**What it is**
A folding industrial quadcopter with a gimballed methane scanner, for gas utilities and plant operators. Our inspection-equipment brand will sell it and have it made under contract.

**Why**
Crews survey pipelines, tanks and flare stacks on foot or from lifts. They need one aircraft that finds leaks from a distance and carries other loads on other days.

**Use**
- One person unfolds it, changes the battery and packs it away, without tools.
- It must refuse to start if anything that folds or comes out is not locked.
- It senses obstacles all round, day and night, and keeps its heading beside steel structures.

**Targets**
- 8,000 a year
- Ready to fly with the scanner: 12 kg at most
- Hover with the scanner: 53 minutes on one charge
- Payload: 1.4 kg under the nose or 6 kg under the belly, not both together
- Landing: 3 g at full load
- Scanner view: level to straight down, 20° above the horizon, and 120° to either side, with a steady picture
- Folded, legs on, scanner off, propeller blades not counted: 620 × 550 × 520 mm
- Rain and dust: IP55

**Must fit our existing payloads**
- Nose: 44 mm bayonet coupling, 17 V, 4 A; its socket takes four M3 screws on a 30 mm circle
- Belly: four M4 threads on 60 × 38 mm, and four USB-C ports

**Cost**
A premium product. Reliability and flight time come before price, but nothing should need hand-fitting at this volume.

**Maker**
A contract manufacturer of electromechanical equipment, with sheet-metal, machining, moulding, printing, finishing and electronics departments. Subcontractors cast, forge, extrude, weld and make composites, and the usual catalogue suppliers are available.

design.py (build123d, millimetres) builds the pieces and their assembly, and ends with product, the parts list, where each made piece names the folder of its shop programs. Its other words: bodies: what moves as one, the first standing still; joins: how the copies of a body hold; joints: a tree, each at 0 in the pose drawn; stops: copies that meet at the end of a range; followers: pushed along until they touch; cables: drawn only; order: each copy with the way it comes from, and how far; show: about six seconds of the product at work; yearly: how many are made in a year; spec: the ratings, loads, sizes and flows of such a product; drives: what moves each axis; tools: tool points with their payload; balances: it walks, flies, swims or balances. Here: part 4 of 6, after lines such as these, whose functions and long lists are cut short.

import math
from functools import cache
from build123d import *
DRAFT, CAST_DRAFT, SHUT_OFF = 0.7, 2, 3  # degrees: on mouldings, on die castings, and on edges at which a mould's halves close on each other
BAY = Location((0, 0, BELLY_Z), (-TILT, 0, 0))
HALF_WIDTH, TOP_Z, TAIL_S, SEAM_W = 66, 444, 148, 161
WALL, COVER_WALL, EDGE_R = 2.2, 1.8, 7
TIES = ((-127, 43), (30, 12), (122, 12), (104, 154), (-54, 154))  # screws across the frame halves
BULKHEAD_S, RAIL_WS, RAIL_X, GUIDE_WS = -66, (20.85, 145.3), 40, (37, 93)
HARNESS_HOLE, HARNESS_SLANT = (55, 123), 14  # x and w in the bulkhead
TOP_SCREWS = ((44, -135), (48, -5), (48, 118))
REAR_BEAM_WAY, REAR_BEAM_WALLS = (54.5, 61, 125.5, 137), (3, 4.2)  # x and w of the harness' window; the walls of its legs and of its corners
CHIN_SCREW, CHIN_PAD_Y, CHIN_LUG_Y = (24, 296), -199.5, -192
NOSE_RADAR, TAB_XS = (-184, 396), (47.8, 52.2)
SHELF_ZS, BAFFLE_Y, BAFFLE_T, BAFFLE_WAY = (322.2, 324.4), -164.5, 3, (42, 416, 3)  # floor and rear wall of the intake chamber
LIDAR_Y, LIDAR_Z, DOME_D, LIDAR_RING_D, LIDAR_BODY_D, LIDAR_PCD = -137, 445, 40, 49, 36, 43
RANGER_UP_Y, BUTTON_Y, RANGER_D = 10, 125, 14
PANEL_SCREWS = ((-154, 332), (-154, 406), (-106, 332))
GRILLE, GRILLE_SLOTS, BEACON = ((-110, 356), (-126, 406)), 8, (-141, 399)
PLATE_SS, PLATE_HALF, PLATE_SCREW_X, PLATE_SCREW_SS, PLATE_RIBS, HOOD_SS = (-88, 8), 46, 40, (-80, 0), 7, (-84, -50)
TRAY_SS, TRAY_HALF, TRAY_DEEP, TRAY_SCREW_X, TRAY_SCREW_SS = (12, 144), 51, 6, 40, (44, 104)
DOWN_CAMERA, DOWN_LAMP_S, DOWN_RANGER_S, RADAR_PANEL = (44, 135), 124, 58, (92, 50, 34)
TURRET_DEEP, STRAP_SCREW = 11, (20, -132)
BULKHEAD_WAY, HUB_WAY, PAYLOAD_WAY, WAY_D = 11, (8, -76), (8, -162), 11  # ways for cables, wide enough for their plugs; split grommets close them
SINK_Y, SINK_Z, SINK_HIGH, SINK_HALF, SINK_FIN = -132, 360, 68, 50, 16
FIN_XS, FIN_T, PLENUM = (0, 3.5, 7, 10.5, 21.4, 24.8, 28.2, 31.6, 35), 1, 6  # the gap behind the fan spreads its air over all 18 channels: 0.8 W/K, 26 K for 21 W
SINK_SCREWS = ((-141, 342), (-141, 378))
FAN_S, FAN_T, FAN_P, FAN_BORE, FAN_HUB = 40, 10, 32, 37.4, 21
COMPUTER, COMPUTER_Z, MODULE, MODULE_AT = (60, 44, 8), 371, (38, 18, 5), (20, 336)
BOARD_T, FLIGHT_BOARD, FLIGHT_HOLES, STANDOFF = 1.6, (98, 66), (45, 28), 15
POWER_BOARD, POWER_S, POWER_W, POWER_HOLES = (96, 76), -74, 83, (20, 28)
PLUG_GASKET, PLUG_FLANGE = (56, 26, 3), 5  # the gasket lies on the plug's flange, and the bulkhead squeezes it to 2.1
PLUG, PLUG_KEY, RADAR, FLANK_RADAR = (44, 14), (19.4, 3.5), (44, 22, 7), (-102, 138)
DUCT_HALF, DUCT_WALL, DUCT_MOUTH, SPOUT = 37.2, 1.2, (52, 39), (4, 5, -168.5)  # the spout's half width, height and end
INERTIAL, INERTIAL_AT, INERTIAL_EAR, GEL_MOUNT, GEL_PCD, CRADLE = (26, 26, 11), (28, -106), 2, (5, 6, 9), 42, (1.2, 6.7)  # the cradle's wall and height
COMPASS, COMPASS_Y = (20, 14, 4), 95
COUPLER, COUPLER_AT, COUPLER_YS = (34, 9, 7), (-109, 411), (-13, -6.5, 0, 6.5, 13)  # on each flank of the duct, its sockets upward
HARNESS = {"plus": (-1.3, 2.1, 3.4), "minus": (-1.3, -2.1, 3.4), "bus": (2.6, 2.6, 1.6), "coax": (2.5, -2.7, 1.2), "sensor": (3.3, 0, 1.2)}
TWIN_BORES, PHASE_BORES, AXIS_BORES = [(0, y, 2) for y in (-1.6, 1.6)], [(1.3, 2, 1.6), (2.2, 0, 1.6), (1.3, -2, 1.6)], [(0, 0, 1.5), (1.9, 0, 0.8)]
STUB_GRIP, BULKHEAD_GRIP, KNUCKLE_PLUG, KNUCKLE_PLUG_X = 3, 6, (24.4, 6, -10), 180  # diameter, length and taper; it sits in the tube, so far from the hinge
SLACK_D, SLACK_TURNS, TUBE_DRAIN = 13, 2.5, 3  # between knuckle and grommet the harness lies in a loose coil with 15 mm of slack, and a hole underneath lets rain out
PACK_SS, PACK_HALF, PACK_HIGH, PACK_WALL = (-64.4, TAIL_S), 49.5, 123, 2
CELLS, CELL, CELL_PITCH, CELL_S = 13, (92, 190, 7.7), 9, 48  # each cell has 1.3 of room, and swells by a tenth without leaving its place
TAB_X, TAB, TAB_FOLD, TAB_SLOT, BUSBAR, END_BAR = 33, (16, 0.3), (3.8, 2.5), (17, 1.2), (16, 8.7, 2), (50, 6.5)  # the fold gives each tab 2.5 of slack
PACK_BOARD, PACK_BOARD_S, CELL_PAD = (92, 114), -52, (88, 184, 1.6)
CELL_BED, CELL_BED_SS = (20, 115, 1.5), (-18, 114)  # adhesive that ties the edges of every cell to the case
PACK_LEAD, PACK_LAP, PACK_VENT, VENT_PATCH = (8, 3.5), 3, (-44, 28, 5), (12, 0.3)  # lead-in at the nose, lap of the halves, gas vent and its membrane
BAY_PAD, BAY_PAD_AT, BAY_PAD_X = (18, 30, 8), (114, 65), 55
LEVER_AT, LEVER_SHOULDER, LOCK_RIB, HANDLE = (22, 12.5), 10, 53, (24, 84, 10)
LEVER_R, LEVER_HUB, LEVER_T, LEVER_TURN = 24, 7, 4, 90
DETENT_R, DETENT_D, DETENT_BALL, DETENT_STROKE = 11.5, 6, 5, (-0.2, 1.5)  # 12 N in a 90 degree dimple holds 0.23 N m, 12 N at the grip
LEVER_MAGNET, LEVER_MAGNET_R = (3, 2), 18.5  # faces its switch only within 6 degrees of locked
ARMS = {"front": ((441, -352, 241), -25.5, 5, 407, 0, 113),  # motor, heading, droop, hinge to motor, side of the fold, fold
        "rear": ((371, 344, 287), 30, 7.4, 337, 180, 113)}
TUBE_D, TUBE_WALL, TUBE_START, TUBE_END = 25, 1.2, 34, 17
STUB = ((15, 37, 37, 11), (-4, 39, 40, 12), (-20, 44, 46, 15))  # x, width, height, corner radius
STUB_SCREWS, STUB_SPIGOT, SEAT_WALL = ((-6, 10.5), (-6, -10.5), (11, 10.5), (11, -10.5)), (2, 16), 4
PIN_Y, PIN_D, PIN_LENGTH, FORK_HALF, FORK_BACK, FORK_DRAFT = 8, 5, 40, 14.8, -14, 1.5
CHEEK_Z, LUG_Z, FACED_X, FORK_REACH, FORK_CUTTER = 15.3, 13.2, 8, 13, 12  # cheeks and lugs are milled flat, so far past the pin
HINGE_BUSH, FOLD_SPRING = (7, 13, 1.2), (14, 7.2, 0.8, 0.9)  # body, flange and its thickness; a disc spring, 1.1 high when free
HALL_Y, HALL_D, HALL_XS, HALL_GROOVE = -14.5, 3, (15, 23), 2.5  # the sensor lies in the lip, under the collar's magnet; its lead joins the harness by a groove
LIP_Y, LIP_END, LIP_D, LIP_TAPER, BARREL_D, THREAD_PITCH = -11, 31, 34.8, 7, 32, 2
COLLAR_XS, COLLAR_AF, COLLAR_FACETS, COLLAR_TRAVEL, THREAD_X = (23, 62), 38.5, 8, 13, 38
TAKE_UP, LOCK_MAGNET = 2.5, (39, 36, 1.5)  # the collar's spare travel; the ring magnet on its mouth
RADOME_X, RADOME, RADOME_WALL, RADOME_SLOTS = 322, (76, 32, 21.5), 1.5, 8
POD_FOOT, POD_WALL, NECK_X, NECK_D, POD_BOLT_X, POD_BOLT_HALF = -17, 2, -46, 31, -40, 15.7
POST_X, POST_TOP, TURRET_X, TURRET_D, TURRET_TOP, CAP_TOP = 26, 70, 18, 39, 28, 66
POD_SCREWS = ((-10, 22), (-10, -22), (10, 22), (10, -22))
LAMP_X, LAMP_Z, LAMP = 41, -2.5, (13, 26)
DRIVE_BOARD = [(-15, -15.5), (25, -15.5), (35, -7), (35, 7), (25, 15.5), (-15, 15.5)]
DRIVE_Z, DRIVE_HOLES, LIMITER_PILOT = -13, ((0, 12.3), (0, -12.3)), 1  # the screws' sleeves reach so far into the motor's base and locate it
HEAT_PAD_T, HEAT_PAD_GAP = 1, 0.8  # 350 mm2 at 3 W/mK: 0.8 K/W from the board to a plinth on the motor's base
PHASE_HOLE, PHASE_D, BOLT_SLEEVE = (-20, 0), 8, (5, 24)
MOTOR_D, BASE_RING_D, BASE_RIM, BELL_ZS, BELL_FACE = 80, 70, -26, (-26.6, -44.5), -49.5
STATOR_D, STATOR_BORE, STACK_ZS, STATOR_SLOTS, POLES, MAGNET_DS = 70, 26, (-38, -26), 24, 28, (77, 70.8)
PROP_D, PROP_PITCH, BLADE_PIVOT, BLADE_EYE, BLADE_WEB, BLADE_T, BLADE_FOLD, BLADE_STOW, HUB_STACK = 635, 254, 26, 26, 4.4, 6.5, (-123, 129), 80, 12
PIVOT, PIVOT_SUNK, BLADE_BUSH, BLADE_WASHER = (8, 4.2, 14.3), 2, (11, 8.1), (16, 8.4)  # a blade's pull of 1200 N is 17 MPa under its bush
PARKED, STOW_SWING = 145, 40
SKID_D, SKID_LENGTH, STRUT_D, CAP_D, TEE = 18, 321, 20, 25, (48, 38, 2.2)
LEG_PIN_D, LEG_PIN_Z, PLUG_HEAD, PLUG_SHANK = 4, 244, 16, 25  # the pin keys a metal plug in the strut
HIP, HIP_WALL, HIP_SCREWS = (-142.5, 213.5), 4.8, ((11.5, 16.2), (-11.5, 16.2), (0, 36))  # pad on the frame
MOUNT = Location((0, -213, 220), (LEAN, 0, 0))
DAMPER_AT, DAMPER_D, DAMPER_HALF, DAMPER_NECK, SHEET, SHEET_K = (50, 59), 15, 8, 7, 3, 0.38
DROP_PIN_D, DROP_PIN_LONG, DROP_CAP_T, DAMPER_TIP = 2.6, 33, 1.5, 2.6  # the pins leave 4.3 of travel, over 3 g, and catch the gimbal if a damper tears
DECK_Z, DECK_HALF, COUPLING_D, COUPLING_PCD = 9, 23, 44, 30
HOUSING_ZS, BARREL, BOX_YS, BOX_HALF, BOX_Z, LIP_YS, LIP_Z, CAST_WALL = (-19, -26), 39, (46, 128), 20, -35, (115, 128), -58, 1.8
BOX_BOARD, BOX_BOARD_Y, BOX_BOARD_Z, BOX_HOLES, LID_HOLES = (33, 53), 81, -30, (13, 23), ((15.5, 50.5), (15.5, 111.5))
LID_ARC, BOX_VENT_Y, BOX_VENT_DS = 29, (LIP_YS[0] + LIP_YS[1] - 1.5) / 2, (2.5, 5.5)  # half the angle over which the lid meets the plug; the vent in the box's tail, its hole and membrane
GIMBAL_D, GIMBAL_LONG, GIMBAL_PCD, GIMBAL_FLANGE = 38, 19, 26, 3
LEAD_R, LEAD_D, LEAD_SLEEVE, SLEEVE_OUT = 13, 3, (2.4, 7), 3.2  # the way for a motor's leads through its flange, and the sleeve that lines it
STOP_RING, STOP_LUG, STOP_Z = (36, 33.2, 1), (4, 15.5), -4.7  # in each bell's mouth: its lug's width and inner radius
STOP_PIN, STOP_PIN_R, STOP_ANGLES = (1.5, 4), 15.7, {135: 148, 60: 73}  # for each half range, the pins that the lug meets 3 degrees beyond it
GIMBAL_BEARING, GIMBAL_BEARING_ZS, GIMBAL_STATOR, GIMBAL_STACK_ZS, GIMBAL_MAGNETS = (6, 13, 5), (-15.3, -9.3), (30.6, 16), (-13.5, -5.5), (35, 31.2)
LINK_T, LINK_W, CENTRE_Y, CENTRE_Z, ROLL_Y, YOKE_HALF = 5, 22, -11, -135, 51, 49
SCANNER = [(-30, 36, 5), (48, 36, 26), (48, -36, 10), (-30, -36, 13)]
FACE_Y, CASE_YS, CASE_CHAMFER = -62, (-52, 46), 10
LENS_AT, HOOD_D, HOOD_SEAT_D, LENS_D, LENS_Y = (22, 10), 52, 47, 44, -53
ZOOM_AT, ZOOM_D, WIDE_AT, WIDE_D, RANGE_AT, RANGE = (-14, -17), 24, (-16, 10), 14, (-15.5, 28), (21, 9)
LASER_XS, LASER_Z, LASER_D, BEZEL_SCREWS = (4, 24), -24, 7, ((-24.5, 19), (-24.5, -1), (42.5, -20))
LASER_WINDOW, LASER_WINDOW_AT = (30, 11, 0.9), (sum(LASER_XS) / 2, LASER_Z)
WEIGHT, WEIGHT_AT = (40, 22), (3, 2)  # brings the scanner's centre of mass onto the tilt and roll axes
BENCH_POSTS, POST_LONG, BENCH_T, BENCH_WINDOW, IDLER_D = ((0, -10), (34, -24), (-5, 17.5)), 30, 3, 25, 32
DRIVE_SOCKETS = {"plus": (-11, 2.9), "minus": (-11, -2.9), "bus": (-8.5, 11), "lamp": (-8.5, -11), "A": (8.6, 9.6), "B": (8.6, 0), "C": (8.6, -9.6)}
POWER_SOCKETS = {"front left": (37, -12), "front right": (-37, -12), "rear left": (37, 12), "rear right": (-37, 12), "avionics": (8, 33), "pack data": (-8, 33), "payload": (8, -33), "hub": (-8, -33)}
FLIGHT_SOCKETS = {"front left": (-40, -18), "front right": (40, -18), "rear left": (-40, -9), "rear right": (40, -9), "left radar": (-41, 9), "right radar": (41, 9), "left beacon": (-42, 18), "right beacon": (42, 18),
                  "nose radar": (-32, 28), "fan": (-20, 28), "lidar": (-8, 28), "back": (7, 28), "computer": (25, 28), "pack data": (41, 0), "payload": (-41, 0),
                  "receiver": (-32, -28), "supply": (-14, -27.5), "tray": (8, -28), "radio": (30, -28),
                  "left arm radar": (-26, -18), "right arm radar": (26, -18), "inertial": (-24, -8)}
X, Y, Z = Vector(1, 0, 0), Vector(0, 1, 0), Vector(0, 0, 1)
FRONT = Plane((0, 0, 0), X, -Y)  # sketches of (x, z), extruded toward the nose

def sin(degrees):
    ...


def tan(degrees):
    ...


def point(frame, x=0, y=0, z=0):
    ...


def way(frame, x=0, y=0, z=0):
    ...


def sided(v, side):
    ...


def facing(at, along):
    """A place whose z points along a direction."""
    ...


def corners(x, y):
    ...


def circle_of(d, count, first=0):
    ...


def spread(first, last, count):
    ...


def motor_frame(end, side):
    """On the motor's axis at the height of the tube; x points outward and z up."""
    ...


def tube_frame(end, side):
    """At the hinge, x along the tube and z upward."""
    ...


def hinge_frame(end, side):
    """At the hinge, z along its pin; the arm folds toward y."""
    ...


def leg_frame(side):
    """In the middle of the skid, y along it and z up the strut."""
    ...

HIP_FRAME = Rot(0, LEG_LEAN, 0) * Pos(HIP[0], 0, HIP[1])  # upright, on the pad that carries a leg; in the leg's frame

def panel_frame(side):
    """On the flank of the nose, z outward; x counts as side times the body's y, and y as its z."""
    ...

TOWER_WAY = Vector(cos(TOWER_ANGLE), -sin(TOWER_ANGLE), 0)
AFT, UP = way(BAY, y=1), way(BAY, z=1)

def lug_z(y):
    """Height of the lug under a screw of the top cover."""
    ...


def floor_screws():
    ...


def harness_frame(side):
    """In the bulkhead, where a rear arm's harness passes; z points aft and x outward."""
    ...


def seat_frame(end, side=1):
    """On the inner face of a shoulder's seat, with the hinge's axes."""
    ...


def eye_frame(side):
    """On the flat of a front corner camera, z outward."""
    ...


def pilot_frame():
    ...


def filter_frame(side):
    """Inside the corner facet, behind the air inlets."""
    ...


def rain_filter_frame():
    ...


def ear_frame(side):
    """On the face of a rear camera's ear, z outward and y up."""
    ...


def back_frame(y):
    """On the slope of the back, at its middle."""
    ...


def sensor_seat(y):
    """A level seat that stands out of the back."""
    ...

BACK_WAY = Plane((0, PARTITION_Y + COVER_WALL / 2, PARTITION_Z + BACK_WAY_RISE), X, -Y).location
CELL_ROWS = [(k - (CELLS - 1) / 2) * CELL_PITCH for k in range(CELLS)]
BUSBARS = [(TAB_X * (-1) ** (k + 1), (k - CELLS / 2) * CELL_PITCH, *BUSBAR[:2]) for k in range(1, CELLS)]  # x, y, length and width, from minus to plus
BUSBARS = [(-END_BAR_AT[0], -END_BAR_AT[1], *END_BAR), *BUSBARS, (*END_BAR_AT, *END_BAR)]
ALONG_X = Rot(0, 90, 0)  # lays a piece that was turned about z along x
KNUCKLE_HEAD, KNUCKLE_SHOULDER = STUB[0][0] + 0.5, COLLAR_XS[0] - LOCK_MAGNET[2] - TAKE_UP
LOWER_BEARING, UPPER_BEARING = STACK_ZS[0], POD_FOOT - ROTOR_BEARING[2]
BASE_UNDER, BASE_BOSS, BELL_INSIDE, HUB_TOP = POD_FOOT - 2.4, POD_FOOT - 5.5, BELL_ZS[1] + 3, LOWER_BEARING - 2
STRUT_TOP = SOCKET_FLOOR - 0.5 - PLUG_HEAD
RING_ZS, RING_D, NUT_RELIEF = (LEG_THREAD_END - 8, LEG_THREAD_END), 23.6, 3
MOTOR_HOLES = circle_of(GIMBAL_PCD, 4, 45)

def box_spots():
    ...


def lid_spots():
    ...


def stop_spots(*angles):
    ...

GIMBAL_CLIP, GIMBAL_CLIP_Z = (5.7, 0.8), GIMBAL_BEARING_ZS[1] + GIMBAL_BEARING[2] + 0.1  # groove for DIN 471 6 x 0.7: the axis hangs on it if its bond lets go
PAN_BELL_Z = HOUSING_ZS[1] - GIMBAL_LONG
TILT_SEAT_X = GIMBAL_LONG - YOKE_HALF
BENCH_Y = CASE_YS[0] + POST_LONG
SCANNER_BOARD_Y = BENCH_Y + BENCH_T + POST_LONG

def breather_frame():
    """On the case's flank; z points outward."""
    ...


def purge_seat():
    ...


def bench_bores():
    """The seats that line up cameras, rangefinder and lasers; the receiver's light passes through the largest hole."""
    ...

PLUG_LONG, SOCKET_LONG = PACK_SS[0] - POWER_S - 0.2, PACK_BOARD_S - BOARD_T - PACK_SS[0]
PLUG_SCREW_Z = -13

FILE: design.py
# ---------------------------------------------------------------- where the copies stand, and in what order they are fitted

PLACES, BODIES, JOINS, JOINTS, STOPS, FOLLOWERS, DRIVES, GROUPS = {}, {"body": []}, [], [], [], [], [], []


def numbers(v):
    return [round(c, 4) for c in v]


def several(copies):
    return copies if isinstance(copies, list) else [copies]


def fit(name, place, body="body", **joins):
    """Notes where a copy stands, what it moves with and what it is joined to, as in glue="Tee-1". Gives the copy's name."""
    PLACES.setdefault(name, []).append(place)
    copy = f"{name}-{len(PLACES[name])}"
    BODIES.setdefault(body, []).append(copy)
    JOINS.extend([copy, other, how] for how, others in joins.items() for other in several(others))
    return copy


def place_of(copy):
    name, number = copy.rsplit("-", 1)
    return PLACES[name][int(number) - 1]


def put(copies, along=None, travel=60, **words):
    return {"put": several(copies)} | ({"from": numbers(along), "travel": travel} if along is not None else {}) | words


def straight(copies, travel=60, sign=1):
    """A step for copies that come in along their own z."""
    return put(copies, way(place_of(several(copies)[0]), z=sign), travel)


def screws(name, frame, spots, body="body", travel=60):
    """Screws whose heads bear on the plane z = 0 of a frame."""
    return straight([fit(name, frame * Pos(*at), body) for at in spots], travel)


def group(name, *steps):
    GROUPS.append({"group": name, "steps": list(steps)})
    return "@" + name


def joint(name, on, moves, frame, kind="hinge", **words):
    JOINTS.append({"name": name, "type": kind, "on": on, "moves": moves, "at": numbers(frame.position), "axis": numbers(way(frame, z=1)), **words})


def drive(name, stator, rotor, rated, peak, speed):
    DRIVES.append({"joint": name, "by": [stator, rotor], "rated": rated, "peak": peak, "speed": speed, "brake": False})


FLIP = Rot(180, 0, 0)
SIDES = {1: "left", -1: "right"}
SPIN = {("front", 1): -1, ("front", -1): 1, ("rear", 1): 1, ("rear", -1): -1}  # 1 turns anticlockwise, seen from above


def arm_name(end, side):
    return f"{end} {SIDES[side]}"


def rotor_angle(end, side):
    """From the arm to the first blade."""
    return PARKED - (ARMS[end][1] if side > 0 else 180 - ARMS[end][1])


def rotor_motor(end, side):
    name, motor = arm_name(end, side), motor_frame(end, side)
    arm, rotor, up, spun = f"{name} arm", f"{name} rotor", way(motor, z=1), motor * Rot(0, 0, rotor_angle(end, side))
    base = fit("Motor base", motor, arm)
    stator = [fit("Rotor stator", motor, arm, glue=base), fit("Rotor winding", motor, arm)]
    bell = fit("Motor bell", spun, rotor)
    shaft = fit("Motor shaft", spun, rotor, press=bell)
    magnets = fit("Rotor magnets", spun, rotor, glue=bell)
    lower = [fit("Rotor bearing outer ring", motor * Pos(0, 0, LOWER_BEARING), arm, glue=base), fit("Rotor bearing inner ring", motor * Pos(0, 0, LOWER_BEARING), rotor, press=shaft)]
    upper = [fit("Rotor bearing outer ring", motor * Pos(0, 0, UPPER_BEARING), arm), fit("Rotor bearing inner ring", motor * Pos(0, 0, UPPER_BEARING), rotor, press=shaft)]
    joint(rotor, arm, rotor, motor)
    drive(rotor, stator[0], magnets, 1.5, 2.6, 4300 * 6)  # 0.1 N m an ampere; hover at 15.8 kg asks 1.3 N m, and 70 N of thrust 2.4
    pivots = [fit("Blade pivot", eye * Pos(0, 0, PIVOT_SUNK - PIVOT[2]), rotor, press=bell) for eye in blade_eyes(spun)]
    turning = group(f"{name} bell", put(bell), put(pivots, -up), put(shaft, up), put(magnets, up), put(lower, up))
    return group(
        f"{name} motor", put(base), put(fit("Pod seal", motor, arm, glue=base), in_place="poured"), put(stator, -up), straight(fit("Phase grommet", motor * Pos(*PHASE_HOLE, BASE_UNDER), arm, press=base), 20),
        put(turning, -up), put(fit("Preload washer", motor * Pos(0, 0, UPPER_BEARING - 1), arm), up), put(upper, up),
        put(fit("Circlip", motor * Pos(0, 0, POD_FOOT), rotor, snap=shaft), up), put(fit("Heat pad", motor * Pos(0, 0, DRIVE_Z - HEAT_PAD_GAP), arm, glue=base), up),
        put(fit("Drive board", motor * Pos(0, 0, DRIVE_Z), arm), up), screws("Board screw", motor * Pos(0, 0, DRIVE_Z + BOARD_T), DRIVE_HOLES, arm))


def blade_eyes(spun):
    return [spun * Rot(0, 0, turn) * Pos(BLADE_PIVOT, 0, BELL_FACE) for turn in (0, 180)]


def propeller(end, side):
    """Washers, blades, springs and plate are threaded on the two pivots that stand in the bell."""
    name, spun = arm_name(end, side), motor_frame(end, side) * Rot(0, 0, rotor_angle(end, side))
    rotor, down, hub, eyes = f"{name} rotor", way(spun, z=-1), spun * Pos(0, 0, BELL_FACE - HUB_STACK), blade_eyes(spun)
    washers = [fit("Blade washer", eye * Pos(0, 0, -1), rotor) for eye in eyes]
    springs = [fit("Blade spring", eye * Pos(0, 0, 3.7 - HUB_STACK), rotor) for eye in eyes]
    steps = [put(washers, down)]
    for k, (eye, spring) in enumerate(zip(eyes, springs), 1):
        body, middle = f"{name} blade {k}", eye * Pos(0, 0, -1 - BLADE_T / 2)
        blade = fit("Blade ccw" if SPIN[end, side] > 0 else "Blade cw", middle, body)
        steps += [put(group(body, put(blade), put(fit("Blade bush", middle, body, glue=blade), down, 20)), down)]
        joint(body, rotor, body, eye, range=sorted(a * SPIN[end, side] for a in BLADE_FOLD), holds_by=[spring, blade])
    return [*steps, put(springs, down), put(fit("Hub plate", hub, rotor), down),
            straight([fit("Blade screw", eye * Pos(0, 0, PIVOT_SUNK - PIVOT[2]) * FLIP, rotor) for eye in eyes]), screws("Hub screw", hub * Pos(0, 0, 3) * FLIP, [(0, 0)], rotor)]


def lamp_frame(motor):
    return motor * Plane((LAMP_X, 0, LAMP_Z), Y, X).location


def motor_pod(end, side):
    name, motor = arm_name(end, side), motor_frame(end, side)
    arm, up, out = f"{name} arm", way(motor, z=1), way(motor, 1)
    pod = fit(f"{end.title()} pod", motor, arm)
    limiters = [fit("Motor limiter", motor * Pos(*at, POD_FOOT), arm, press=pod) for at in POD_SCREWS]
    steps = [put(pod), put(limiters, -up, 20), put(fit("Pod lamp", lamp_frame(motor) * Pos(0, 0, -3), arm, glue=pod), out), put(fit(f"{end.title()} lamp lens", lamp_frame(motor), arm, glue=pod), out)]
    if end == "front":
        steps += [put(fit("Radio antenna", motor * Pos(POST_X, 0, POST_TOP - POD_WALL) * FLIP, arm, glue=pod), -up, 100)]
    else:
        turret = motor * Pos(TURRET_X, 0, TURRET_TOP)
        steps += [put(fit("Satellite antenna", turret, arm, glue=pod), up), put(fit("Antenna cap", turret, arm, glue=pod), up)]
    return pod, group(f"{name} pod", *steps)


def hip_screws(seats, frame):
    """Each bears through its washer on a sleeve in the frame's wall."""
    return [straight([fit("Hip limiter", seat, press=frame) for seat in seats], 20), straight([fit("Hip washer", seat) for seat in seats], 90), straight([fit("Hip screw", seat * Pos(0, 0, 0.8)) for seat in seats], 90)]


def stub_grommet_frame(end, side):
    return hinge_frame(end, side) * Plane((FORK_BACK - STUB_GRIP, STUB_SPIGOT[0], 0), Y, X).location


def knuckle_grommet_frame(end, side):
    return hinge_frame(end, side) * Plane((KNUCKLE_PLUG_X, 0, 0), Y, X).location


def fit_stub(end, side):
    """Four screws in the fork draw the stub onto the sleeves in the frame's wall, and these onto the cross beam."""
    hinge = hinge_frame(end, side)
    stub = fit("Arm stub", hinge)
    switch = fit("Lock switch", hinge * Pos(HALL_XS[0], HALL_Y, 0) * ALONG_X, glue=stub)
    return stub, [put(group(f"{arm_name(end, side)} stub", put(stub), put(switch, way(hinge, -1))), way(hinge, 1)),
                  straight([fit("Root screw", hinge * Pos(FORK_BACK, y, z) * ALONG_X) for y, z in STUB_SCREWS]), straight(fit(f"{end.title()} stub grommet", stub_grommet_frame(end, side), press=stub))]


def stowed(end, side):
    """An arm ready to fold: its collar screwed back and its blades laid together."""
    name = arm_name(end, side)
    return {f"{name} lock": 360 * COLLAR_TRAVEL / THREAD_PITCH, f"{name} rotor": 90 - rotor_angle(end, side) - STOW_SWING * SPIN[end, side], f"{name} blade 1": BLADE_STOW, f"{name} blade 2": -BLADE_STOW}

def fit_arm(end, side, stub):
    name, hinge, along, motor = arm_name(end, side), hinge_frame(end, side), tube_frame(end, side), motor_frame(end, side)
    arm, out, up, length = f"{name} arm", way(hinge, 1), way(along, z=1), ARMS[end][3]
    knuckle = fit("Knuckle", hinge, arm)
    tube = fit(f"{end.title()} tube", along, arm, glue=knuckle)
    collar = fit("Lock collar", hinge, f"{name} collar")
    magnet = fit("Lock magnet", hinge * Pos(COLLAR_XS[0] - LOCK_MAGNET[2] - 0.1, 0, 0) * ALONG_X, f"{name} collar", glue=collar)
    pod, pod_group = motor_pod(end, side)
    JOINS.append([pod, tube, "glue"])
    plugged = group(f"{name} tube", put(tube), straight(fit(f"{end.title()} knuckle grommet", knuckle_grommet_frame(end, side), arm, press=tube), KNUCKLE_PLUG_X, -1))
    # Two disc springs press the bushes' flanges on the cheeks with 720 N: 1.7 N m of friction keeps a folded arm folded.
    lugs = [hinge * flip * Pos(0, PIN_Y * k, LUG_Z) for k, flip in ((1, Location()), (-1, FLIP))]
    steps = [put(knuckle), *(straight(copy, 30) for lug in lugs for copy in (fit("Fold spring", lug, arm), fit("Hinge bush", lug * Pos(0, 0, FOLD_SPRING[3]), arm, press=knuckle))),
             put(plugged, out), straight(fit("Bolt sleeve", along * Pos(length + POD_BOLT_X, 0, 0), arm, glue=tube), 30),
             put(group(f"{name} collar", put(collar), put(magnet, -out)), out, length), put(pod_group, out, 80),
             screws("Pod bolt", along * Pos(length + POD_BOLT_X, 0, POD_BOLT_HALF), [(0, 0)], arm), straight(fit("Pod nut", along * Pos(length + POD_BOLT_X, 0, -POD_BOLT_HALF) * FLIP, arm), 30),
             put(rotor_motor(end, side), way(motor, z=-1)), screws("Motor screw", motor * Pos(0, 0, POD_FOOT + 4.5), POD_SCREWS, arm, 100)]
    if end == "front":
        seat = along * Pos(RADOME_X, 0, 0)
        radome = fit("Radome", seat, arm, glue=tube)
        radar = fit("Radar", seat * Pos(0, 0, RADOME[2] - 1.5) * FLIP, arm, glue=radome)
        steps += [put(group(f"{name} radar", put(radome), put(radar, -up)), up), put(fit("Radar saddle", seat, arm, glue=[tube, radome]), -up)]
    joint(f"{name} lock", arm, f"{name} collar", hinge * ALONG_X, "screw", pitch=THREAD_PITCH, range=[0, 360 * (COLLAR_XS[1] - LIP_END - TAKE_UP) / THREAD_PITCH], comes_out=True)
    rear_first = stowed("rear", side) | {f"{arm_name('rear', side)} fold": ARMS["rear"][5]} if end == "front" else {}
    joint(f"{name} fold", "body", arm, hinge * Pos(0, PIN_Y, 0), range=[0, ARMS[end][5]], after=rear_first | stowed(end, side), holds_by=[collar, stub])
    STOPS.extend([{"joint": f"{name} lock", "at": 0, "between": [collar, stub]}, {"joint": f"{name} fold", "at": 0, "between": [knuckle, stub]}])
    return [put(group(arm, *steps), out, 80), straight(fit("Hinge pin", hinge * Pos(0, PIN_Y, -PIN_LENGTH / 2), press=stub), 50, 1 if way(hinge, z=1).Z > 0 else -1)]


def fit_socket(side, frame):
    leg = leg_frame(side)
    socket = fit("Leg socket", leg)
    pin = fit("Leg pin", leg * Pos(0, 15, LEG_PIN_Z) * Rot(90, 0, 0), press=socket)
    return socket, [put(group(f"{SIDES[side]} socket", put(socket), straight(pin)), way(leg * HIP_FRAME, 1)),
                    *hip_screws([leg * HIP_FRAME * Pos(-HIP_WALL, y, z) * Rot(0, -90, 0) for y, z in HIP_SCREWS], frame)]


def fit_leg(side):
    leg = leg_frame(side)
    strut, up, along = fit("Strut", leg), way(leg, z=1), way(leg, y=1)
    tee = fit("Tee", leg, glue=strut)
    skid = fit("Skid", leg, glue=tee)
    caps = [straight(fit("Skid cap", leg * Pos(0, k * SKID_LENGTH / 2, 0) * Rot(-90 * k, 0, 0), press=skid), 40) for k in (1, -1)]
    whole = group(f"{SIDES[side]} leg", put(strut), put(fit("Leg nut", leg), up), put(fit("Leg ring", leg * Pos(0, 0, RING_ZS[0]), glue=strut), up),
                  put(fit("Strut plug", leg * Pos(0, 0, STRUT_TOP), glue=strut), up), put(tee, -up), put(skid, along, 220), *caps)
    return put(whole, -up)


SINK = Pos(0, SINK_Y, SINK_Z)
SINK_BACK = Plane(SINK.position, -X, Y).location
FAN = Plane((0, SINK_Y - SINK_FIN - 3 - PLENUM, SINK_Z), X, -Y).location
POWER = Plane(point(BAY, 0, POWER_S, POWER_W), X, -AFT).location
FLOOR_WAY = Plane(point(BAY, 0, BULKHEAD_S - 1, BULKHEAD_WAY), X, AFT).location
PACK_FRONT = Plane(point(BAY, 0, PACK_BOARD_S, POWER_W), X, -AFT).location


def coupler_frame(side):
    """On a flank of the duct; z points outward and y up."""
    return Plane((side * DUCT_HALF, *COUPLER_AT), Y * side, X * side).location


def avionics():
    sink = fit("Heat sink", SINK)
    fan = [fit("Fan frame", FAN), fit("Fan rotor", FAN, "fan")]
    joint("fan", "body", "fan", FAN)
    computer = SINK_BACK * Pos(0, COMPUTER_Z - SINK_Z, 0)
    modules = [fit(name, SINK_BACK * Pos(k * MODULE_AT[0], MODULE_AT[1] - SINK_Z, 0), glue=sink) for name, k in (("Radio", 1), ("Satellite receiver", -1))]
    left = fit("Air duct left", Location(), glue=[sink, fan[0]])
    right = fit("Air duct right", Location(), glue=[left, sink, fan[0]])
    spacers = [fit("Fan spacer", FAN * Pos(*at, -PLENUM)) for at in corners(FAN_P / 2, FAN_P / 2)]
    # The computer's leads and the couplers' tails are plugged on the bench, before the flight board and the duct cover its ports.
    return group("avionics", put(sink), put([fit("Vision computer", computer), *modules], Y), screws("Motor flange screw", computer * Pos(0, 0, 4), corners(FAN_P / 2, 18)),
                 screws("Short standoff", SINK_BACK, corners(*FLIGHT_HOLES)), put(fit("Flight board", SINK_BACK * Pos(0, 0, STANDOFF)), Y), screws("Standoff screw", SINK_BACK * Pos(0, 0, STANDOFF + BOARD_T), corners(*FLIGHT_HOLES)),
                 put(group("duct", put(left), put(right, -X)), -Y, 120), put(spacers, -Y), put(fan, -Y), screws("Fan screw", FAN * Pos(0, 0, FAN_T), corners(FAN_P / 2, FAN_P / 2)))


def flank_radar_frame(side):
    return Plane(point(BAY, side * (HALF_WIDTH - WALL), *FLANK_RADAR), AFT, -X * side).location


def tail_frame(out=0):
    """On the tail, so far outboard of the lever's axis; z points aft and y down."""
    x = LEVER_AT[0] + out
    return Plane(point(BAY, x, TAIL_S - x * tan(DRAFT), LEVER_AT[1]), X, AFT).location


LEVER = tail_frame()
INERTIAL_FRAME = BAY * Pos(0, 0, WALL) * Rot(0, -DRAFT, 0) * Pos(*INERTIAL_AT) * Rot(0, 0, 45)
INERTIAL_SEAT = INERTIAL_FRAME * Pos(0, 0, CRADLE[1] + GEL_MOUNT[1])
COMPASS_FRAME = back_frame(COMPASS_Y) * Pos(0, 0, -COVER_WALL) * FLIP


def floor_way(side, at):
    return BAY * Pos(side * at[0], at[1], 0.1)


def frame_group(side):
    frame = fit(f"Frame {SIDES[side]}", Location())
    limiters = [straight([fit("Root limiter", seat_frame(end, side) * Pos(0, *at) * Rot(0, -90, 0), press=frame) for at in STUB_SCREWS], 20) for end in ARMS]
    _, socket_steps = fit_socket(side, frame)
    steps = [put(frame), *limiters, *socket_steps, straight(fit("Radar", flank_radar_frame(side), glue=frame), 80)]
    steps += [straight(fit("Bay pad", Plane(point(BAY, side * BAY_PAD_X, *BAY_PAD_AT), AFT, -X * side).location, glue=frame), 80)]
    foot, head = (point(panel_frame(side), side * y, z, -WALL) for y, z in GRILLE)
    steps += [straight(fit("Grille membrane", Plane((foot + head) / 2, head - foot, sided(-TOWER_WAY, side)).location, glue=frame), 30)]
    steps += [straight(fit("Harness grommet", harness_frame(side) * Pos(0, 0, -BULKHEAD_GRIP / 2), press=frame), 10)]
    steps += [straight(fit(name, floor_way(side, at), press=frame), 12) for name, at in {1: (("Way grommet", PAYLOAD_WAY), ("Data grommet", HUB_WAY)), -1: (("Twin grommet", PAYLOAD_WAY), ("Hub grommet", HUB_WAY))}[side]]
    if side > 0:
        detent = [fit("Lever detent body", tail_frame(DETENT_R), press=frame), fit("Lever detent ball", tail_frame(DETENT_R), "detent")]
        joint("lever detent", "body", "detent", tail_frame(DETENT_R) * FLIP, "slide", range=list(DETENT_STROKE))
        steps += [straight(fit("Lever insert", LEVER, press=frame)), straight(detent), straight(fit("Lever switch", tail_frame(LEVER_MAGNET_R) * FLIP, glue=frame), sign=-1)]
        cradle = fit("Inertial cradle", INERTIAL_FRAME, glue=frame)
        mounts = [fit("Gel mount", INERTIAL_FRAME * Pos(*at, CRADLE[1]), glue=cradle) for at in circle_of(GEL_PCD, 4)]
        steps += [put(group("inertial", put(cradle), straight(mounts, 10), straight(fit("Inertial module", INERTIAL_SEAT, glue=mounts), 20)), way(INERTIAL_FRAME, z=1), 12)]
    return group(f"{SIDES[side]} frame", *steps)


NOSE_RADAR_FRAME = Plane((0, *NOSE_RADAR), X, Y).location
LIDAR = Pos(0, LIDAR_Y, LIDAR_Z)
TRAY_RADAR = BAY * Pos(0, RADAR_PANEL[0], COVER_WALL - TRAY_DEEP - 2.5)
PORTS = BAY * Pos(0, sum(HOOD_SS) / 2, -7)


def down_frame(x, s, deep):
    return BAY * Pos(x, s, -deep) * FLIP


def nose_group():
    nose = fit("Nose cover", Location())
    return group("nose", put(nose), *(straight(fit("Camera", at, glue=nose), 30) for at in (eye_frame(1), eye_frame(-1), pilot_frame())),
                 straight(fit("Radar", NOSE_RADAR_FRAME, glue=nose)), *(straight(fit("Air filter", filter_frame(side), glue=nose)) for side in SIDES),
                 put(fit("Nose baffle", Plane((0, BAFFLE_Y, SINK_Z), X, -Y).location, glue=nose), Y), put(fit("Nose seal", Location(), glue=nose), in_place="poured"))


def top_group():
    top = fit("Top cover", Location())
    lidar = [fit("Lidar base", LIDAR), fit("Lidar dome", LIDAR), fit("Lidar head", LIDAR, "lidar")]
    joint("lidar", "body", "lidar", LIDAR)
    drive("lidar", lidar[0], lidar[2], 0.005, 0.01, 600 * 6)
    return group("top", put(top), straight(fit("Rain filter", rain_filter_frame(), glue=top), 30), put(lidar, Z), screws("Board screw", LIDAR * Pos(0, 0, -3.6) * FLIP, circle_of(LIDAR_PCD, 3, -90), travel=100), *(straight(fit("Camera", ear_frame(side), glue=top), 30) for side in SIDES),
                 put([fit("Ranger", sensor_seat(RANGER_UP_Y), glue=top), fit("Power button", sensor_seat(BUTTON_Y), glue=top)], Z, 100), straight(fit("Compass", COMPASS_FRAME, glue=top), 30),
                 put(fit("Back grommet", BACK_WAY, glue=top), -Z, 20))


def side_steps(side):
    panel = panel_frame(side)
    cover = fit(f"Side cover {SIDES[side]}", panel)
    whole = group(f"{SIDES[side]} cover", put(cover), straight(fit("Beacon", panel * Pos(side * BEACON[0], BEACON[1], 0), glue=cover)))
    return [put(whole, way(panel, z=1)), screws("Cover screw", panel * Pos(0, 0, COVER_WALL), [(side * y, z) for y, z in PANEL_SCREWS])]


def belly_steps():
    plate, tray = fit("Belly plate", BAY), fit("Belly tray", BAY)
    units = [fit("Camera", down_frame(side * DOWN_CAMERA[0], DOWN_CAMERA[1], TURRET_DEEP), glue=tray) for side in SIDES]
    units += [fit("Ranger", down_frame(0, DOWN_RANGER_S, TRAY_DEEP), glue=tray), fit("Landing lamp", down_frame(0, DOWN_LAMP_S, TRAY_DEEP), glue=tray)]
    hub, cap = fit("Payload hub", PORTS * Pos(0, 0, 1.6), glue=plate), fit("Port cap", PORTS, "port cap")
    joint("port cap", "body", "port cap", PORTS * FLIP, "slide", range=[0, 10], comes_out=True, holds_by=[cap, hub])
    STOPS.append({"joint": "port cap", "at": 0, "between": [cap, plate]})
    plate_group = group("plate", put(plate), put(hub, UP), put(cap, -UP))
    tray_group = group("tray", put(tray), put(units, -UP), put(fit("Radar", TRAY_RADAR, glue=tray), UP))
    spots = [(side * x, -s) for x, s in floor_screws()[:4] for side in SIDES]
    return [put(plate_group, -UP), put(tray_group, -UP), screws("Short cover screw", down_frame(0, 0, 2), spots)]


def battery_steps():
    middle = point(BAY, 0, 0, POWER_W)
    halves = [fit("Battery case", Plane(middle, AFT, X).location, "battery")]
    halves += [fit("Battery case", Plane(middle, AFT, -X).location, "battery", glue=halves[0])]
    board = fit("Battery board", PACK_FRONT, "battery")
    socket = fit("Battery socket", PACK_FRONT * Pos(0, 0, BOARD_T + SOCKET_LONG) * Rot(0, 180, 0), "battery", solder=board, glue=halves)
    bars = [fit("End busbar" if long == END_BAR[0] else "Busbar", PACK_FRONT * Pos(x, y, BOARD_T), "battery", solder=board) for x, y, long, _ in BUSBARS]
    beds = [[fit("Cell bed", place_of(half) * Pos(s, 0, PACK_HALF - PACK_WALL) * FLIP, "battery", glue=half) for s in CELL_BED_SS] for half in halves]
    cells = [fit("Cell", Plane(middle + UP * w, AFT, UP).location, "battery", solder=bars[k:k + 2], glue=beds[0] + beds[1]) for k, w in enumerate(CELL_ROWS)]
    pads = [fit("Cell pad", BAY * Pos(0, CELL_S, POWER_W + (k - CELLS / 2) * CELL_PITCH - CELL_PAD[2] / 2), "battery", glue=cells[max(k - 1, 0):k + 1]) for k in range(CELLS + 1)]
    head = group("pack board", put(board), put(bars, -AFT, 20), put(socket, -AFT))
    core = group("cells", put(pads[0]), *(put(layer, UP, 20) for pair in zip(cells, pads[1:]) for layer in pair), put(head, -AFT))
    shells = [group(f"case half {k}", put(half), straight(fit("Pack vent", place_of(half) * Pos(*PACK_VENT[:2], PACK_HALF - PACK_WALL) * FLIP, "battery", glue=half)), put(beds[k - 1], in_place="poured"))
              for k, half in enumerate(halves, 1)]
    lever = fit("Lock lever", LEVER * Pos(0, 0, 1), "lever")
    latch = group("latch", put(lever), put(fit("Lever magnet", LEVER * Pos(LEVER_MAGNET_R, 0, 1), "lever", glue=lever), -AFT, 20))
    joint("battery lock", "body", "lever", LEVER, range=[0, LEVER_TURN], holds_by=["Lever detent ball-1", lever])
    FOLLOWERS.append({"joint": "lever detent", "between": ["Lever detent ball-1", lever], "toward": -1})
    joint("battery", "body", "battery", facing(middle, AFT), "slide", range=[0, 215], comes_out=True, after={"battery lock": LEVER_TURN}, holds_by=["Bay pad-1", halves[0]])
    STOPS.extend([{"joint": "battery", "at": 0, "between": [halves[0], "Frame left-1"]}, *({"joint": "battery lock", "at": at, "between": [lever, "Frame left-1"]} for at in (0, LEVER_TURN))])
    return [put(group("battery", put(shells[0]), put(core, -X, 110), put(shells[1], -X)), AFT, 260),
            put(fit("Lever washer", LEVER), AFT), put(latch, AFT), straight(fit("Lever screw", LEVER))]


def mount_steps():
    plate, socket = fit("Damper plate", MOUNT * Pos(0, 0, DECK_Z)), [fit("Coupling socket", MOUNT), fit("Coupling ring", MOUNT)]
    chin, strap, down = Plane((0, CHIN_PAD_Y, CHIN_SCREW[1]), -X, -Y).location, Plane(point(BAY, 0, STRAP_SCREW[1]), X, -UP).location, way(MOUNT, z=-1)
    heads = [MOUNT * Pos(*at, DAMPER_HALF + SHEET + DAMPER_TIP + DROP_CAP_T - DROP_PIN_LONG) * FLIP for at in corners(*DAMPER_AT)]
    deck = group("deck", put(plate), put(socket, down), screws("Coupling screw", MOUNT * Pos(0, 0, DECK_Z + SHEET), circle_of(COUPLING_PCD, 4, 45)),
                 put([fit("Damper", MOUNT * Pos(*at)) for at in corners(*DAMPER_AT)], -down))
    return [put(fit("Front bracket", chin), -Y), screws("Long cover screw", chin * Pos(0, 0, SHEET), [(k * CHIN_SCREW[0], 0) for k in SIDES], travel=120),
            put(fit("Rear bracket", strap), -UP), screws("Cover screw", strap * Pos(0, 0, SHEET), [(k * STRAP_SCREW[0], 0) for k in SIDES]), put(deck, down),
            straight([fit("Drop pin", head) for head in heads], DROP_PIN_LONG + 1), straight([fit("Drop pin cap", head * Pos(0, 0, -DROP_PIN_LONG), press=f"Drop pin-{k}") for k, head in enumerate(heads, 1)], 10, -1)]


GIMBAL_RANGES = {"pan": [-135, 135], "roll": [-60, 60], "tilt": [-90, 30]}


def gimbal_motor(name, frame, fixed, turning, wall=SLEEVE_OUT):
    """A direct drive; its hub's flange lies on z = 0 of the frame and its bell toward -z. Its leads' sleeve reaches into the wall that carries it."""
    out = way(frame, z=-1)
    hub, bell = fit("Gimbal hub", frame, fixed), fit("Gimbal bell", frame, turning)
    shaft, magnets = fit("Gimbal shaft", frame, turning, press=bell), fit("Gimbal magnets", frame, turning, glue=bell)
    stator = [fit("Gimbal stator", frame, fixed, glue=hub), fit("Gimbal winding", frame, fixed)]
    low, high = ([fit("Gimbal bearing outer ring", frame * Pos(0, 0, z), fixed, press=hub), fit("Gimbal bearing inner ring", frame * Pos(0, 0, z), turning, glue=shaft)] for z in GIMBAL_BEARING_ZS)
    drive(name, stator[0], magnets, 0.06, 0.11, 90)  # 0.035 N m for the root of a watt: 3 W for good, and 9.6 W at the driver's 1 A
    first, last = GIMBAL_RANGES[name]
    stop = fit("Stop ring", frame * Pos(0, 0, STOP_Z) * Rot(0, 0, -(first + last) / 2), turning, glue=bell)
    pins = [fit("Stop pin", frame * Pos(*at, STOP_Z + 0.15), fixed, press=hub) for at in stop_spots(STOP_ANGLES[(last - first) / 2])]
    rotor = group(f"{name} bell", put(bell), put(shaft, out, 30), put(magnets, -out, 30), put(stop, -out, 30))
    return group(f"{name} motor", put(hub), put(pins, -out, 30), put(low, out, 30), put(high, -out, 30), put(stator, out, 30), put(rotor, out, 30),
                 put(fit("Gimbal circlip", frame * Pos(0, 0, GIMBAL_CLIP_Z), turning, snap=shaft), -out, 30),
                 put(fit("Encoder magnet", frame * Pos(0, 0, GIMBAL_CLIP_Z + GIMBAL_CLIP[1]), turning, glue=shaft), -out, 30), put(fit("Angle sensor", frame, fixed, glue=hub), -out, 30),
                 put(fit("Lead seal" if name == "tilt" else "Lead sleeve", frame * Pos(0, -LEAD_R, wall), fixed, press=hub), -out, 30))


SCAN = MOUNT * Pos(0, CENTRE_Y, CENTRE_Z)
PAN_MOTOR, PAN_ARM = MOUNT * Pos(0, 0, HOUSING_ZS[1]), MOUNT * Pos(0, 0, PAN_BELL_Z)
ROLL_MOTOR, TILT_MOTOR = MOUNT * Pos(0, ROLL_Y + GIMBAL_LONG, CENTRE_Z) * Rot(-90, 0, 0), SCAN * Pos(TILT_SEAT_X, 0, 0) * ALONG_X
YOKES = {side: MOUNT * Plane((0, ROLL_Y, CENTRE_Z), Z * side, Y).location for side in SIDES}
SCANNER_BACK = SCAN * Plane((0, SCANNER_BOARD_Y, 0), -X, Y).location


def face_frame(y, at=(0, 0)):
    """Across the scanner at a depth y; z points forward."""
    return SCAN * FRONT.offset(-y).location * Pos(*at)


def scanner_group():
    ahead, right = way(SCAN, y=-1), way(SCAN, -1)
    case = fit("Scanner case", SCAN, "scanner")
    bezel = fit("Scanner bezel", SCAN, "scanner")
    hood = fit("Lens hood", face_frame(FACE_Y, LENS_AT), "scanner", glue=bezel)
    bench = fit("Optical bench", face_frame(BENCH_Y + BENCH_T), "scanner")
    board = fit("Scanner board", SCANNER_BACK, "scanner")
    windows = [fit(name, face_frame(FACE_Y + 1.2, at), "scanner", glue=bezel) for name, at in (("Zoom window", ZOOM_AT), ("Wide window", WIDE_AT), ("Rangefinder window", RANGE_AT))]
    windows += [fit("Laser window", face_frame(FACE_Y + 1, LASER_WINDOW_AT), "scanner", glue=bezel)]
    units = [fit(name, face_frame(BENCH_Y, at), "scanner", glue=bench) for name, (at, _) in zip(("Zoom camera", "Wide camera", "Rangefinder", "Methane laser", "Pointer"), bench_bores())]
    posts = [(-x, z) for x, z in BENCH_POSTS]
    optics = group(
        "optics", put(bezel), put(windows, ahead), put(hood, ahead), put(fit("Receiver lens", face_frame(LENS_Y, LENS_AT), "scanner", glue=hood), -ahead),
        screws("Long standoff", SCANNER_BACK * Pos(0, 0, CASE_YS[0] - SCANNER_BOARD_Y), posts, "scanner"), put(group("bench", put(bench), put(units, ahead)), -ahead, 80),
        screws("Long standoff", SCANNER_BACK * Pos(0, 0, -POST_LONG), posts, "scanner"),
        put(group("receiver", put(board), put(fit("Detector", face_frame(SCANNER_BOARD_Y, LENS_AT), "scanner", solder=board), ahead)), -ahead),
        screws("Standoff screw", SCANNER_BACK * Pos(0, 0, BOARD_T), posts, "scanner"))
    idler = SCAN * Pos(YOKE_HALF - 0.6, 0, 0) * ALONG_X
    housing = fit("Idler housing", idler, "scanner", glue=case)
    dowel = fit("Idler pin", idler * Pos(0, 0, LINK_T + 0.6 - 12), "yoke", glue="Yoke half-1")
    rings = [fit("Gimbal bearing outer ring", idler * Pos(0, 0, -GIMBAL_BEARING[2]), "scanner", press=housing), fit("Gimbal bearing inner ring", idler * Pos(0, 0, -GIMBAL_BEARING[2]), "yoke", glue=dowel)]
    liners = [fit(name, TILT_MOTOR * Pos(0, 0, z), "scanner", press=case) for name, z in (("Axis sleeve", LINK_T), ("Axis grommet", 0))]
    liners += [fit("Lead seal", TILT_MOTOR * Pos(0, -LEAD_R, SLEEVE_OUT + LEAD_SLEEVE[1]), "scanner", press=case)]
    wall = [(z, y, SCANNER[0][0] + CAST_WALL + (y - CASE_YS[0]) * tan(1) + 0.05 - TILT_SEAT_X) for y, z in MOTOR_HOLES]
    vent = fit("Scanner vent", SCAN * breather_frame() * Pos(0, 0, -CAST_WALL - 0.03) * FLIP, "scanner", glue=case)
    shell = group("scanner", put(case), straight(vent, 30), *(straight(liner, 30, -1) for liner in liners), put(gimbal_motor("tilt", TILT_MOTOR, "scanner", "yoke"), right), screws("Board screw", TILT_MOTOR, wall, "scanner", 100),
                  put(fit("Balance weight", face_frame(CASE_YS[1] - CAST_WALL, WEIGHT_AT), "scanner"), ahead, 110), screws("Weight screw", face_frame(CASE_YS[1], WEIGHT_AT) * FLIP, [(0, 0)], "scanner"),
                  put(housing, -right), put(rings, -right))
    return dowel, shell, [put(optics, ahead, 100), screws("Bezel screw", face_frame(FACE_Y + 2), BEZEL_SCREWS, "scanner"), screws("Board screw", SCAN * purge_seat(), [(0, 0)], "scanner")]


def gimbal_group():
    """The scanner and the control box are closed last, when the leads have been threaded and plugged."""
    up, ahead = way(MOUNT, z=1), way(MOUNT, y=-1)
    housing, arm = fit("Pan housing", MOUNT), fit("Pan arm", PAN_ARM, "pan arm")
    halves = {side: fit("Yoke half", YOKES[side], "yoke") for side in SIDES}
    yoke = group("yoke", put(gimbal_motor("roll", ROLL_MOTOR, "pan arm", "yoke", LINK_T)), *(put(half, ahead, 80) for half in halves.values()), screws("Motor flange screw", ROLL_MOTOR * Pos(0, 0, -GIMBAL_LONG - LINK_T) * FLIP, MOTOR_HOLES, "yoke", 100))
    dowel, scanner, closing = scanner_group()
    joint("pan", "body", "pan arm", MOUNT, range=GIMBAL_RANGES["pan"])
    joint("roll", "pan arm", "yoke", SCAN * Rot(90, 0, 0), range=GIMBAL_RANGES["roll"])
    joint("tilt", "yoke", "scanner", SCAN * Rot(0, -90, 0), range=GIMBAL_RANGES["tilt"])
    return group(
        "gimbal", put(housing), put(fit("Box vent", MOUNT * Pos(0, BOX_VENT_Y, LIP_Z + CAST_WALL), glue=housing), up),
        put(fit("Gimbal board", MOUNT * Pos(0, BOX_BOARD_Y, BOX_BOARD_Z)), up), screws("Board screw", MOUNT * Pos(0, 0, BOX_BOARD_Z + BOARD_T), box_spots()),
        put(gimbal_motor("pan", PAN_MOTOR * Rot(0, 0, 180), "body", "pan arm"), -up), put(fit("Coupling plug", MOUNT, clamp="Coupling socket-1"), up), screws("Plug screw", MOUNT * Pos(0, 0, PLUG_SCREW_Z), MOTOR_HOLES),
        put(arm, -up), screws("Motor flange screw", PAN_ARM * Pos(0, 0, -LINK_T) * FLIP, MOTOR_HOLES, "pan arm", 130), put(fit("Pan cap", PAN_ARM * Pos(0, 0, -LINK_T), "pan arm", glue=arm), -up, 130),
        put(yoke, ahead, 120), screws("Motor flange screw", ROLL_MOTOR * Pos(0, 0, LINK_T), MOTOR_HOLES, "pan arm", 80), straight(fit("Axis sleeve", ROLL_MOTOR, "pan arm", press=arm), 30),
        put(fit("Pan arm cover", PAN_ARM, "pan arm", glue=arm), path=[numbers(-ahead * 58), numbers(-up * 110)]),
        put(scanner, ahead, 120), screws("Motor flange screw", TILT_MOTOR * Pos(0, 0, -GIMBAL_LONG - LINK_T) * FLIP, MOTOR_HOLES, "yoke"), straight(dowel),
        straight(fit("Axis sleeve", TILT_MOTOR * Pos(0, 0, -GIMBAL_LONG) * FLIP, "yoke", press=halves[-1]), 30),
        *(put(fit("Yoke cover", YOKES[side], "yoke", glue=halves[side]), way(MOUNT, side)) for side in SIDES), *closing,
        put(fit("Box lid", MOUNT * Pos(0, 0, HOUSING_ZS[0])), up), screws("Board screw", MOUNT * Pos(0, 0, HOUSING_ZS[0] + 1), lid_spots()),
        put(fit("Lid seal", MOUNT, glue=["Box lid-1", "Coupling plug-1"]), in_place="poured"))

def final_assembly():
    """The covers go on once the arms, the belly and the gimbal's mount have been plugged in."""
    left, right = frame_group(1), frame_group(-1)
    stubs = {(end, side): fit_stub(end, side) for side in SIDES for end in ARMS}
    board = fit("Power board", POWER)
    blades = fit("Battery plug", POWER * Pos(0, 0, -PLUG_LONG) * Rot(0, 180, 0), solder=board)
    steps = [put(left), put([fit(f"{end.title()} beam", Location()) for end in ARMS], -X, 140), *(step for end in ARMS for step in stubs[end, 1][1]),
             put(right, -X, 100), straight([fit("Cover screw", facing(point(BAY, -3, s, w), -X)) for s, w in TIES], 100), *(step for end in ARMS for step in stubs[end, -1][1]),
             straight(fit("Floor grommet", FLOOR_WAY, press="Frame left-1"), 12),
             put(group("power", put(board), put(blades, AFT), put(fit("Plug gasket", POWER * FLIP * Pos(0, 0, PLUG_FLANGE), glue=blades), AFT)), path=[numbers(-AFT * 19), numbers(UP * 160)]), screws("Short cover screw", POWER * Pos(0, 0, BOARD_T), corners(*POWER_HOLES), travel=160),
             put(avionics(), -Y, 120), *(straight([fit("Motor screw", facing((side * (SINK_HALF + 3), y, z), X * side)) for y, z in SINK_SCREWS]) for side in SIDES),
             put([fit("Camera coupler", coupler_frame(side), glue=f"Air duct {name}-1") for side, name in SIDES.items()], Z, 40)]
    steps += [step for (end, side), (stub, _) in stubs.items() for step in fit_arm(end, side, stub)]
    steps += [*belly_steps(), put(nose_group(), -Y), *mount_steps(), *side_steps(1), *side_steps(-1), put(fit("Top seal", Location(), glue=["Frame left-1", "Frame right-1"]), in_place="poured"),
              put(top_group(), Z, 100), straight([fit("Short cover screw", Pos(side * x, y, lug_z(y) + 2.5)) for x, y in TOP_SCREWS for side in SIDES], 130)]
    steps += [put(gimbal_group(), way(MOUNT, z=-1)), fit_leg(1), fit_leg(-1), *(step for side in SIDES for end in ARMS for step in propeller(end, side)), *battery_steps()]
    return GROUPS + steps


ORDER = final_assembly()


# ---------------------------------------------------------------- cables

CABLES, WORLD = [], Location()
FLIGHT = SINK_BACK * Pos(0, 0, STANDOFF)
BLACK_LEAD, RED_LEAD, GREY_LEAD = "black rubber", "red rubber", "grey rubber"


def run(frame, *spots, body="body"):
    return [(body, point(frame, *at)) for at in spots]


def plug(board, at, rise, body="body", aside=0):
    """Out of a socket, square to its board; a negative rise is on the underside."""
    face = BOARD_T * (rise > 0)
    return run(board, (at[0] + aside, at[1], face), (at[0] + aside, at[1], face + rise), body=body)


def bore(grommet, at, *zs, body="body"):
    """Straight through a grommet's bore."""
    return [(body, point(grommet, *at[:2], z), way(grommet, z=1)) for z in zs]


def cable(d, *runs, finish=BLACK_LEAD):
    stops = [stop for part in runs for stop in part]
    steps = [(b[1] - a[1]).normalized() for a, b in zip(stops, stops[1:])]
    ways = [(a + b).normalized() for a, b in zip(steps[:1] + steps, steps + steps[-1:])]
    ways = [stop[2] * math.copysign(1, stop[2].dot(along)) if stop[2:] else along for stop, along in zip(stops, ways)]
    CABLES.append({"d": d, "finish": finish, "through": [[body, numbers(at), numbers(along)] for (body, at, *_), along in zip(stops, ways)]})


def flank(side, *spots, frame=WORLD):
    return run(frame, *((side * x, y, z) for x, y, z in spots))


def arm_cables(end, side):
    name, hinge, along, motor = arm_name(end, side), hinge_frame(end, side), tube_frame(end, side), motor_frame(end, side)
    arm, length, drive_board, root = f"{name} arm", ARMS[end][3], motor * Pos(0, 0, DRIVE_Z), STUB[-1][0] - SEAT_WALL
    x, w = HARNESS_HOLE

    def to_root(lead):
        """To the front beam's hollow; or through the bulkhead, along the battery and through the rear beam's window."""
        i, j, _ = HARNESS[lead]
        if end == "front":
            return flank(side, (24 + i, -128, 308 + side * j), (24 + i, -146, 299 + side * j))
        window = (sum(REAR_BEAM_WAY[:2]) / 2 + 0.7 * i - 0.3, sum(REAR_BEAM_WAY[2:]) / 2 - side * j)
        return bore(harness_frame(side), (i, j), -4.5, 4.5) + flank(side, (x + 1.5 + i, 20, w + 1 - side * j), *((window[0], s, window[1]) for s in (108, 118, 125)), frame=BAY)

    def through_hinge(lead):
        """It slides freely through the knuckle; the fold draws its slack from the coil in the tube."""
        at, seal, mouth = HARNESS[lead], knuckle_grommet_frame(end, side), TUBE_START - KNUCKLE_PLUG_X
        quarters = spread(0, 1, round(4 * SLACK_TURNS) + 1)[1:-1]
        coil = [Vector(*at[:2], mouth * (1 - t)) + (X * (SLACK_D / 2 * sin(180 * t))).rotate(Axis.Z, 360 * SLACK_TURNS * t) for t in quarters]
        return (bore(stub_grommet_frame(end, side), at, *[root - FORK_BACK - 9] * (end == "front"), -6.5, STUB_GRIP + 1.2)
                + bore(seal, at, KNUCKLE_HEAD - KNUCKLE_PLUG_X, mouth, body=arm) + run(seal, *coil, body=arm) + bore(seal, at, -1, KNUCKLE_PLUG[1] + 1, body=arm))

    def past_bolt(y, z):
        return run(along, (length + POD_BOLT_X - 25, y, z), (length + POD_BOLT_X, y, z), body=arm)

    for pole, k, finish in (("plus", 1, RED_LEAD), ("minus", -1, BLACK_LEAD)):
        start = plug(POWER, POWER_SOCKETS[name], 14, aside=3.6 * k)
        lead = [] if end == "front" else flank(side, (39 + 2.6 * k * side, -102, 103), (46, -96, w - 3 - 2.1 * k * side), frame=BAY)
        hole = DRIVE_SOCKETS[pole]
        cable(3.4, start, lead, to_root(pole), through_hinge(pole), past_bolt(4.6 * k, 1), run(motor, (-19, 3.6 * k, 2.4), (-13, hole[1], -3), (*hole, DRIVE_Z + BOARD_T), body=arm), finish=finish)
    bus = plug(FLIGHT, FLIGHT_SOCKETS[name], 7)
    down = flank(side, (38, -101, 330), (31, -106, 317)) if end == "front" else flank(side, (46, -104, w - 10), frame=BAY)
    cable(1.6, bus, down, to_root("bus"), through_hinge("bus"), past_bolt(8, 3), run(motor, (-18, 9, 3), (-11, 10.6, -1.5), body=arm), plug(drive_board, DRIVE_SOCKETS["bus"], 4, arm)[::-1], finish=GREY_LEAD)
    aerial = (POST_X if end == "front" else TURRET_X, 0)
    module = -MODULE_AT[0] + 7 * side if end == "front" else MODULE_AT[0] + 7 * side
    start = run(WORLD, (module, SINK_Y + 2.5, MODULE_AT[1] - MODULE[1] / 2), (module, SINK_Y + 2.5, 321))
    route = flank(side, (22, -144, 303)) if end == "front" else run(WORLD, (module, -118, 314)) + flank(side, (42, -85, 343)) + to_root("coax")
    cable(1.2, start, route, through_hinge("coax"), past_bolt(-4.5, 5.5), run(motor, (-14, -3, 6), (aerial[0] - 10, 0, 7), (*aerial, 19), (*aerial, TURRET_TOP), body=arm))
    to_switch = flank(side, (20, -128, 308), (20, -150, 298)) + run(hinge, (root - 12, -2.4, 0)) if end == "front" else to_root("sensor")[:-2] + flank(side, (55.4, 118, 131.2), (55.8, 130, 131.2), frame=BAY)
    groove = STUB[-1][0] + HALL_GROOVE / 2
    cable(1.2, plug(FLIGHT, FLIGHT_SOCKETS[name], 7, aside=2), down, to_switch,
          run(hinge, (root + 1, -2.4, 0), (groove - 0.4, -4.4, 0), (groove, -8, 0), (groove + 0.4, -12, 0), (groove + 4, HALL_Y, 0), (-6, HALL_Y, 0), (HALL_XS[0], HALL_Y, 0)), finish=GREY_LEAD)
    if end == "front":
        cable(1.2, plug(FLIGHT, FLIGHT_SOCKETS[f"{SIDES[side]} arm radar"], 7), down, to_root("sensor"), through_hinge("sensor"),
              run(along, (RADOME_X + 10, 0, 4), (RADOME_X + 23, 0, 7), (RADOME_X + 27.6, 0, 12.4), (RADOME_X + 25.6, 0, 16.2), (RADOME_X + RADAR[0] / 2, 0, 17.2), body=arm), finish=GREY_LEAD)
    for phase, k, way_out in zip("ABC", (1, 0, -1), PHASE_BORES):
        at = DRIVE_SOCKETS[phase]
        cable(1.6, bore(motor * Pos(*PHASE_HOLE), way_out, STACK_ZS[1] + 2.5, POD_FOOT - 0.6, body=arm),
              bore(motor, (DRIVE_BOARD[0][0] - 1, 2.4 * k), DRIVE_Z + 0.8, body=arm),
              run(motor, (-13.6, 5.6 * k, -6.5), (-6, 7.4 * k, -3), (3.5, at[1], -3), (at[0], at[1], -8), (*at, DRIVE_Z + BOARD_T), body=arm), finish="copper")
    cable(1.2, plug(drive_board, DRIVE_SOCKETS["lamp"], 6, arm), run(motor, (-2, -12, 0), (16, -9, 0), (28, -8, LAMP_Z), (35, -4, LAMP_Z), (LAMP_X - 3, -1, LAMP_Z), body=arm), finish=GREY_LEAD)
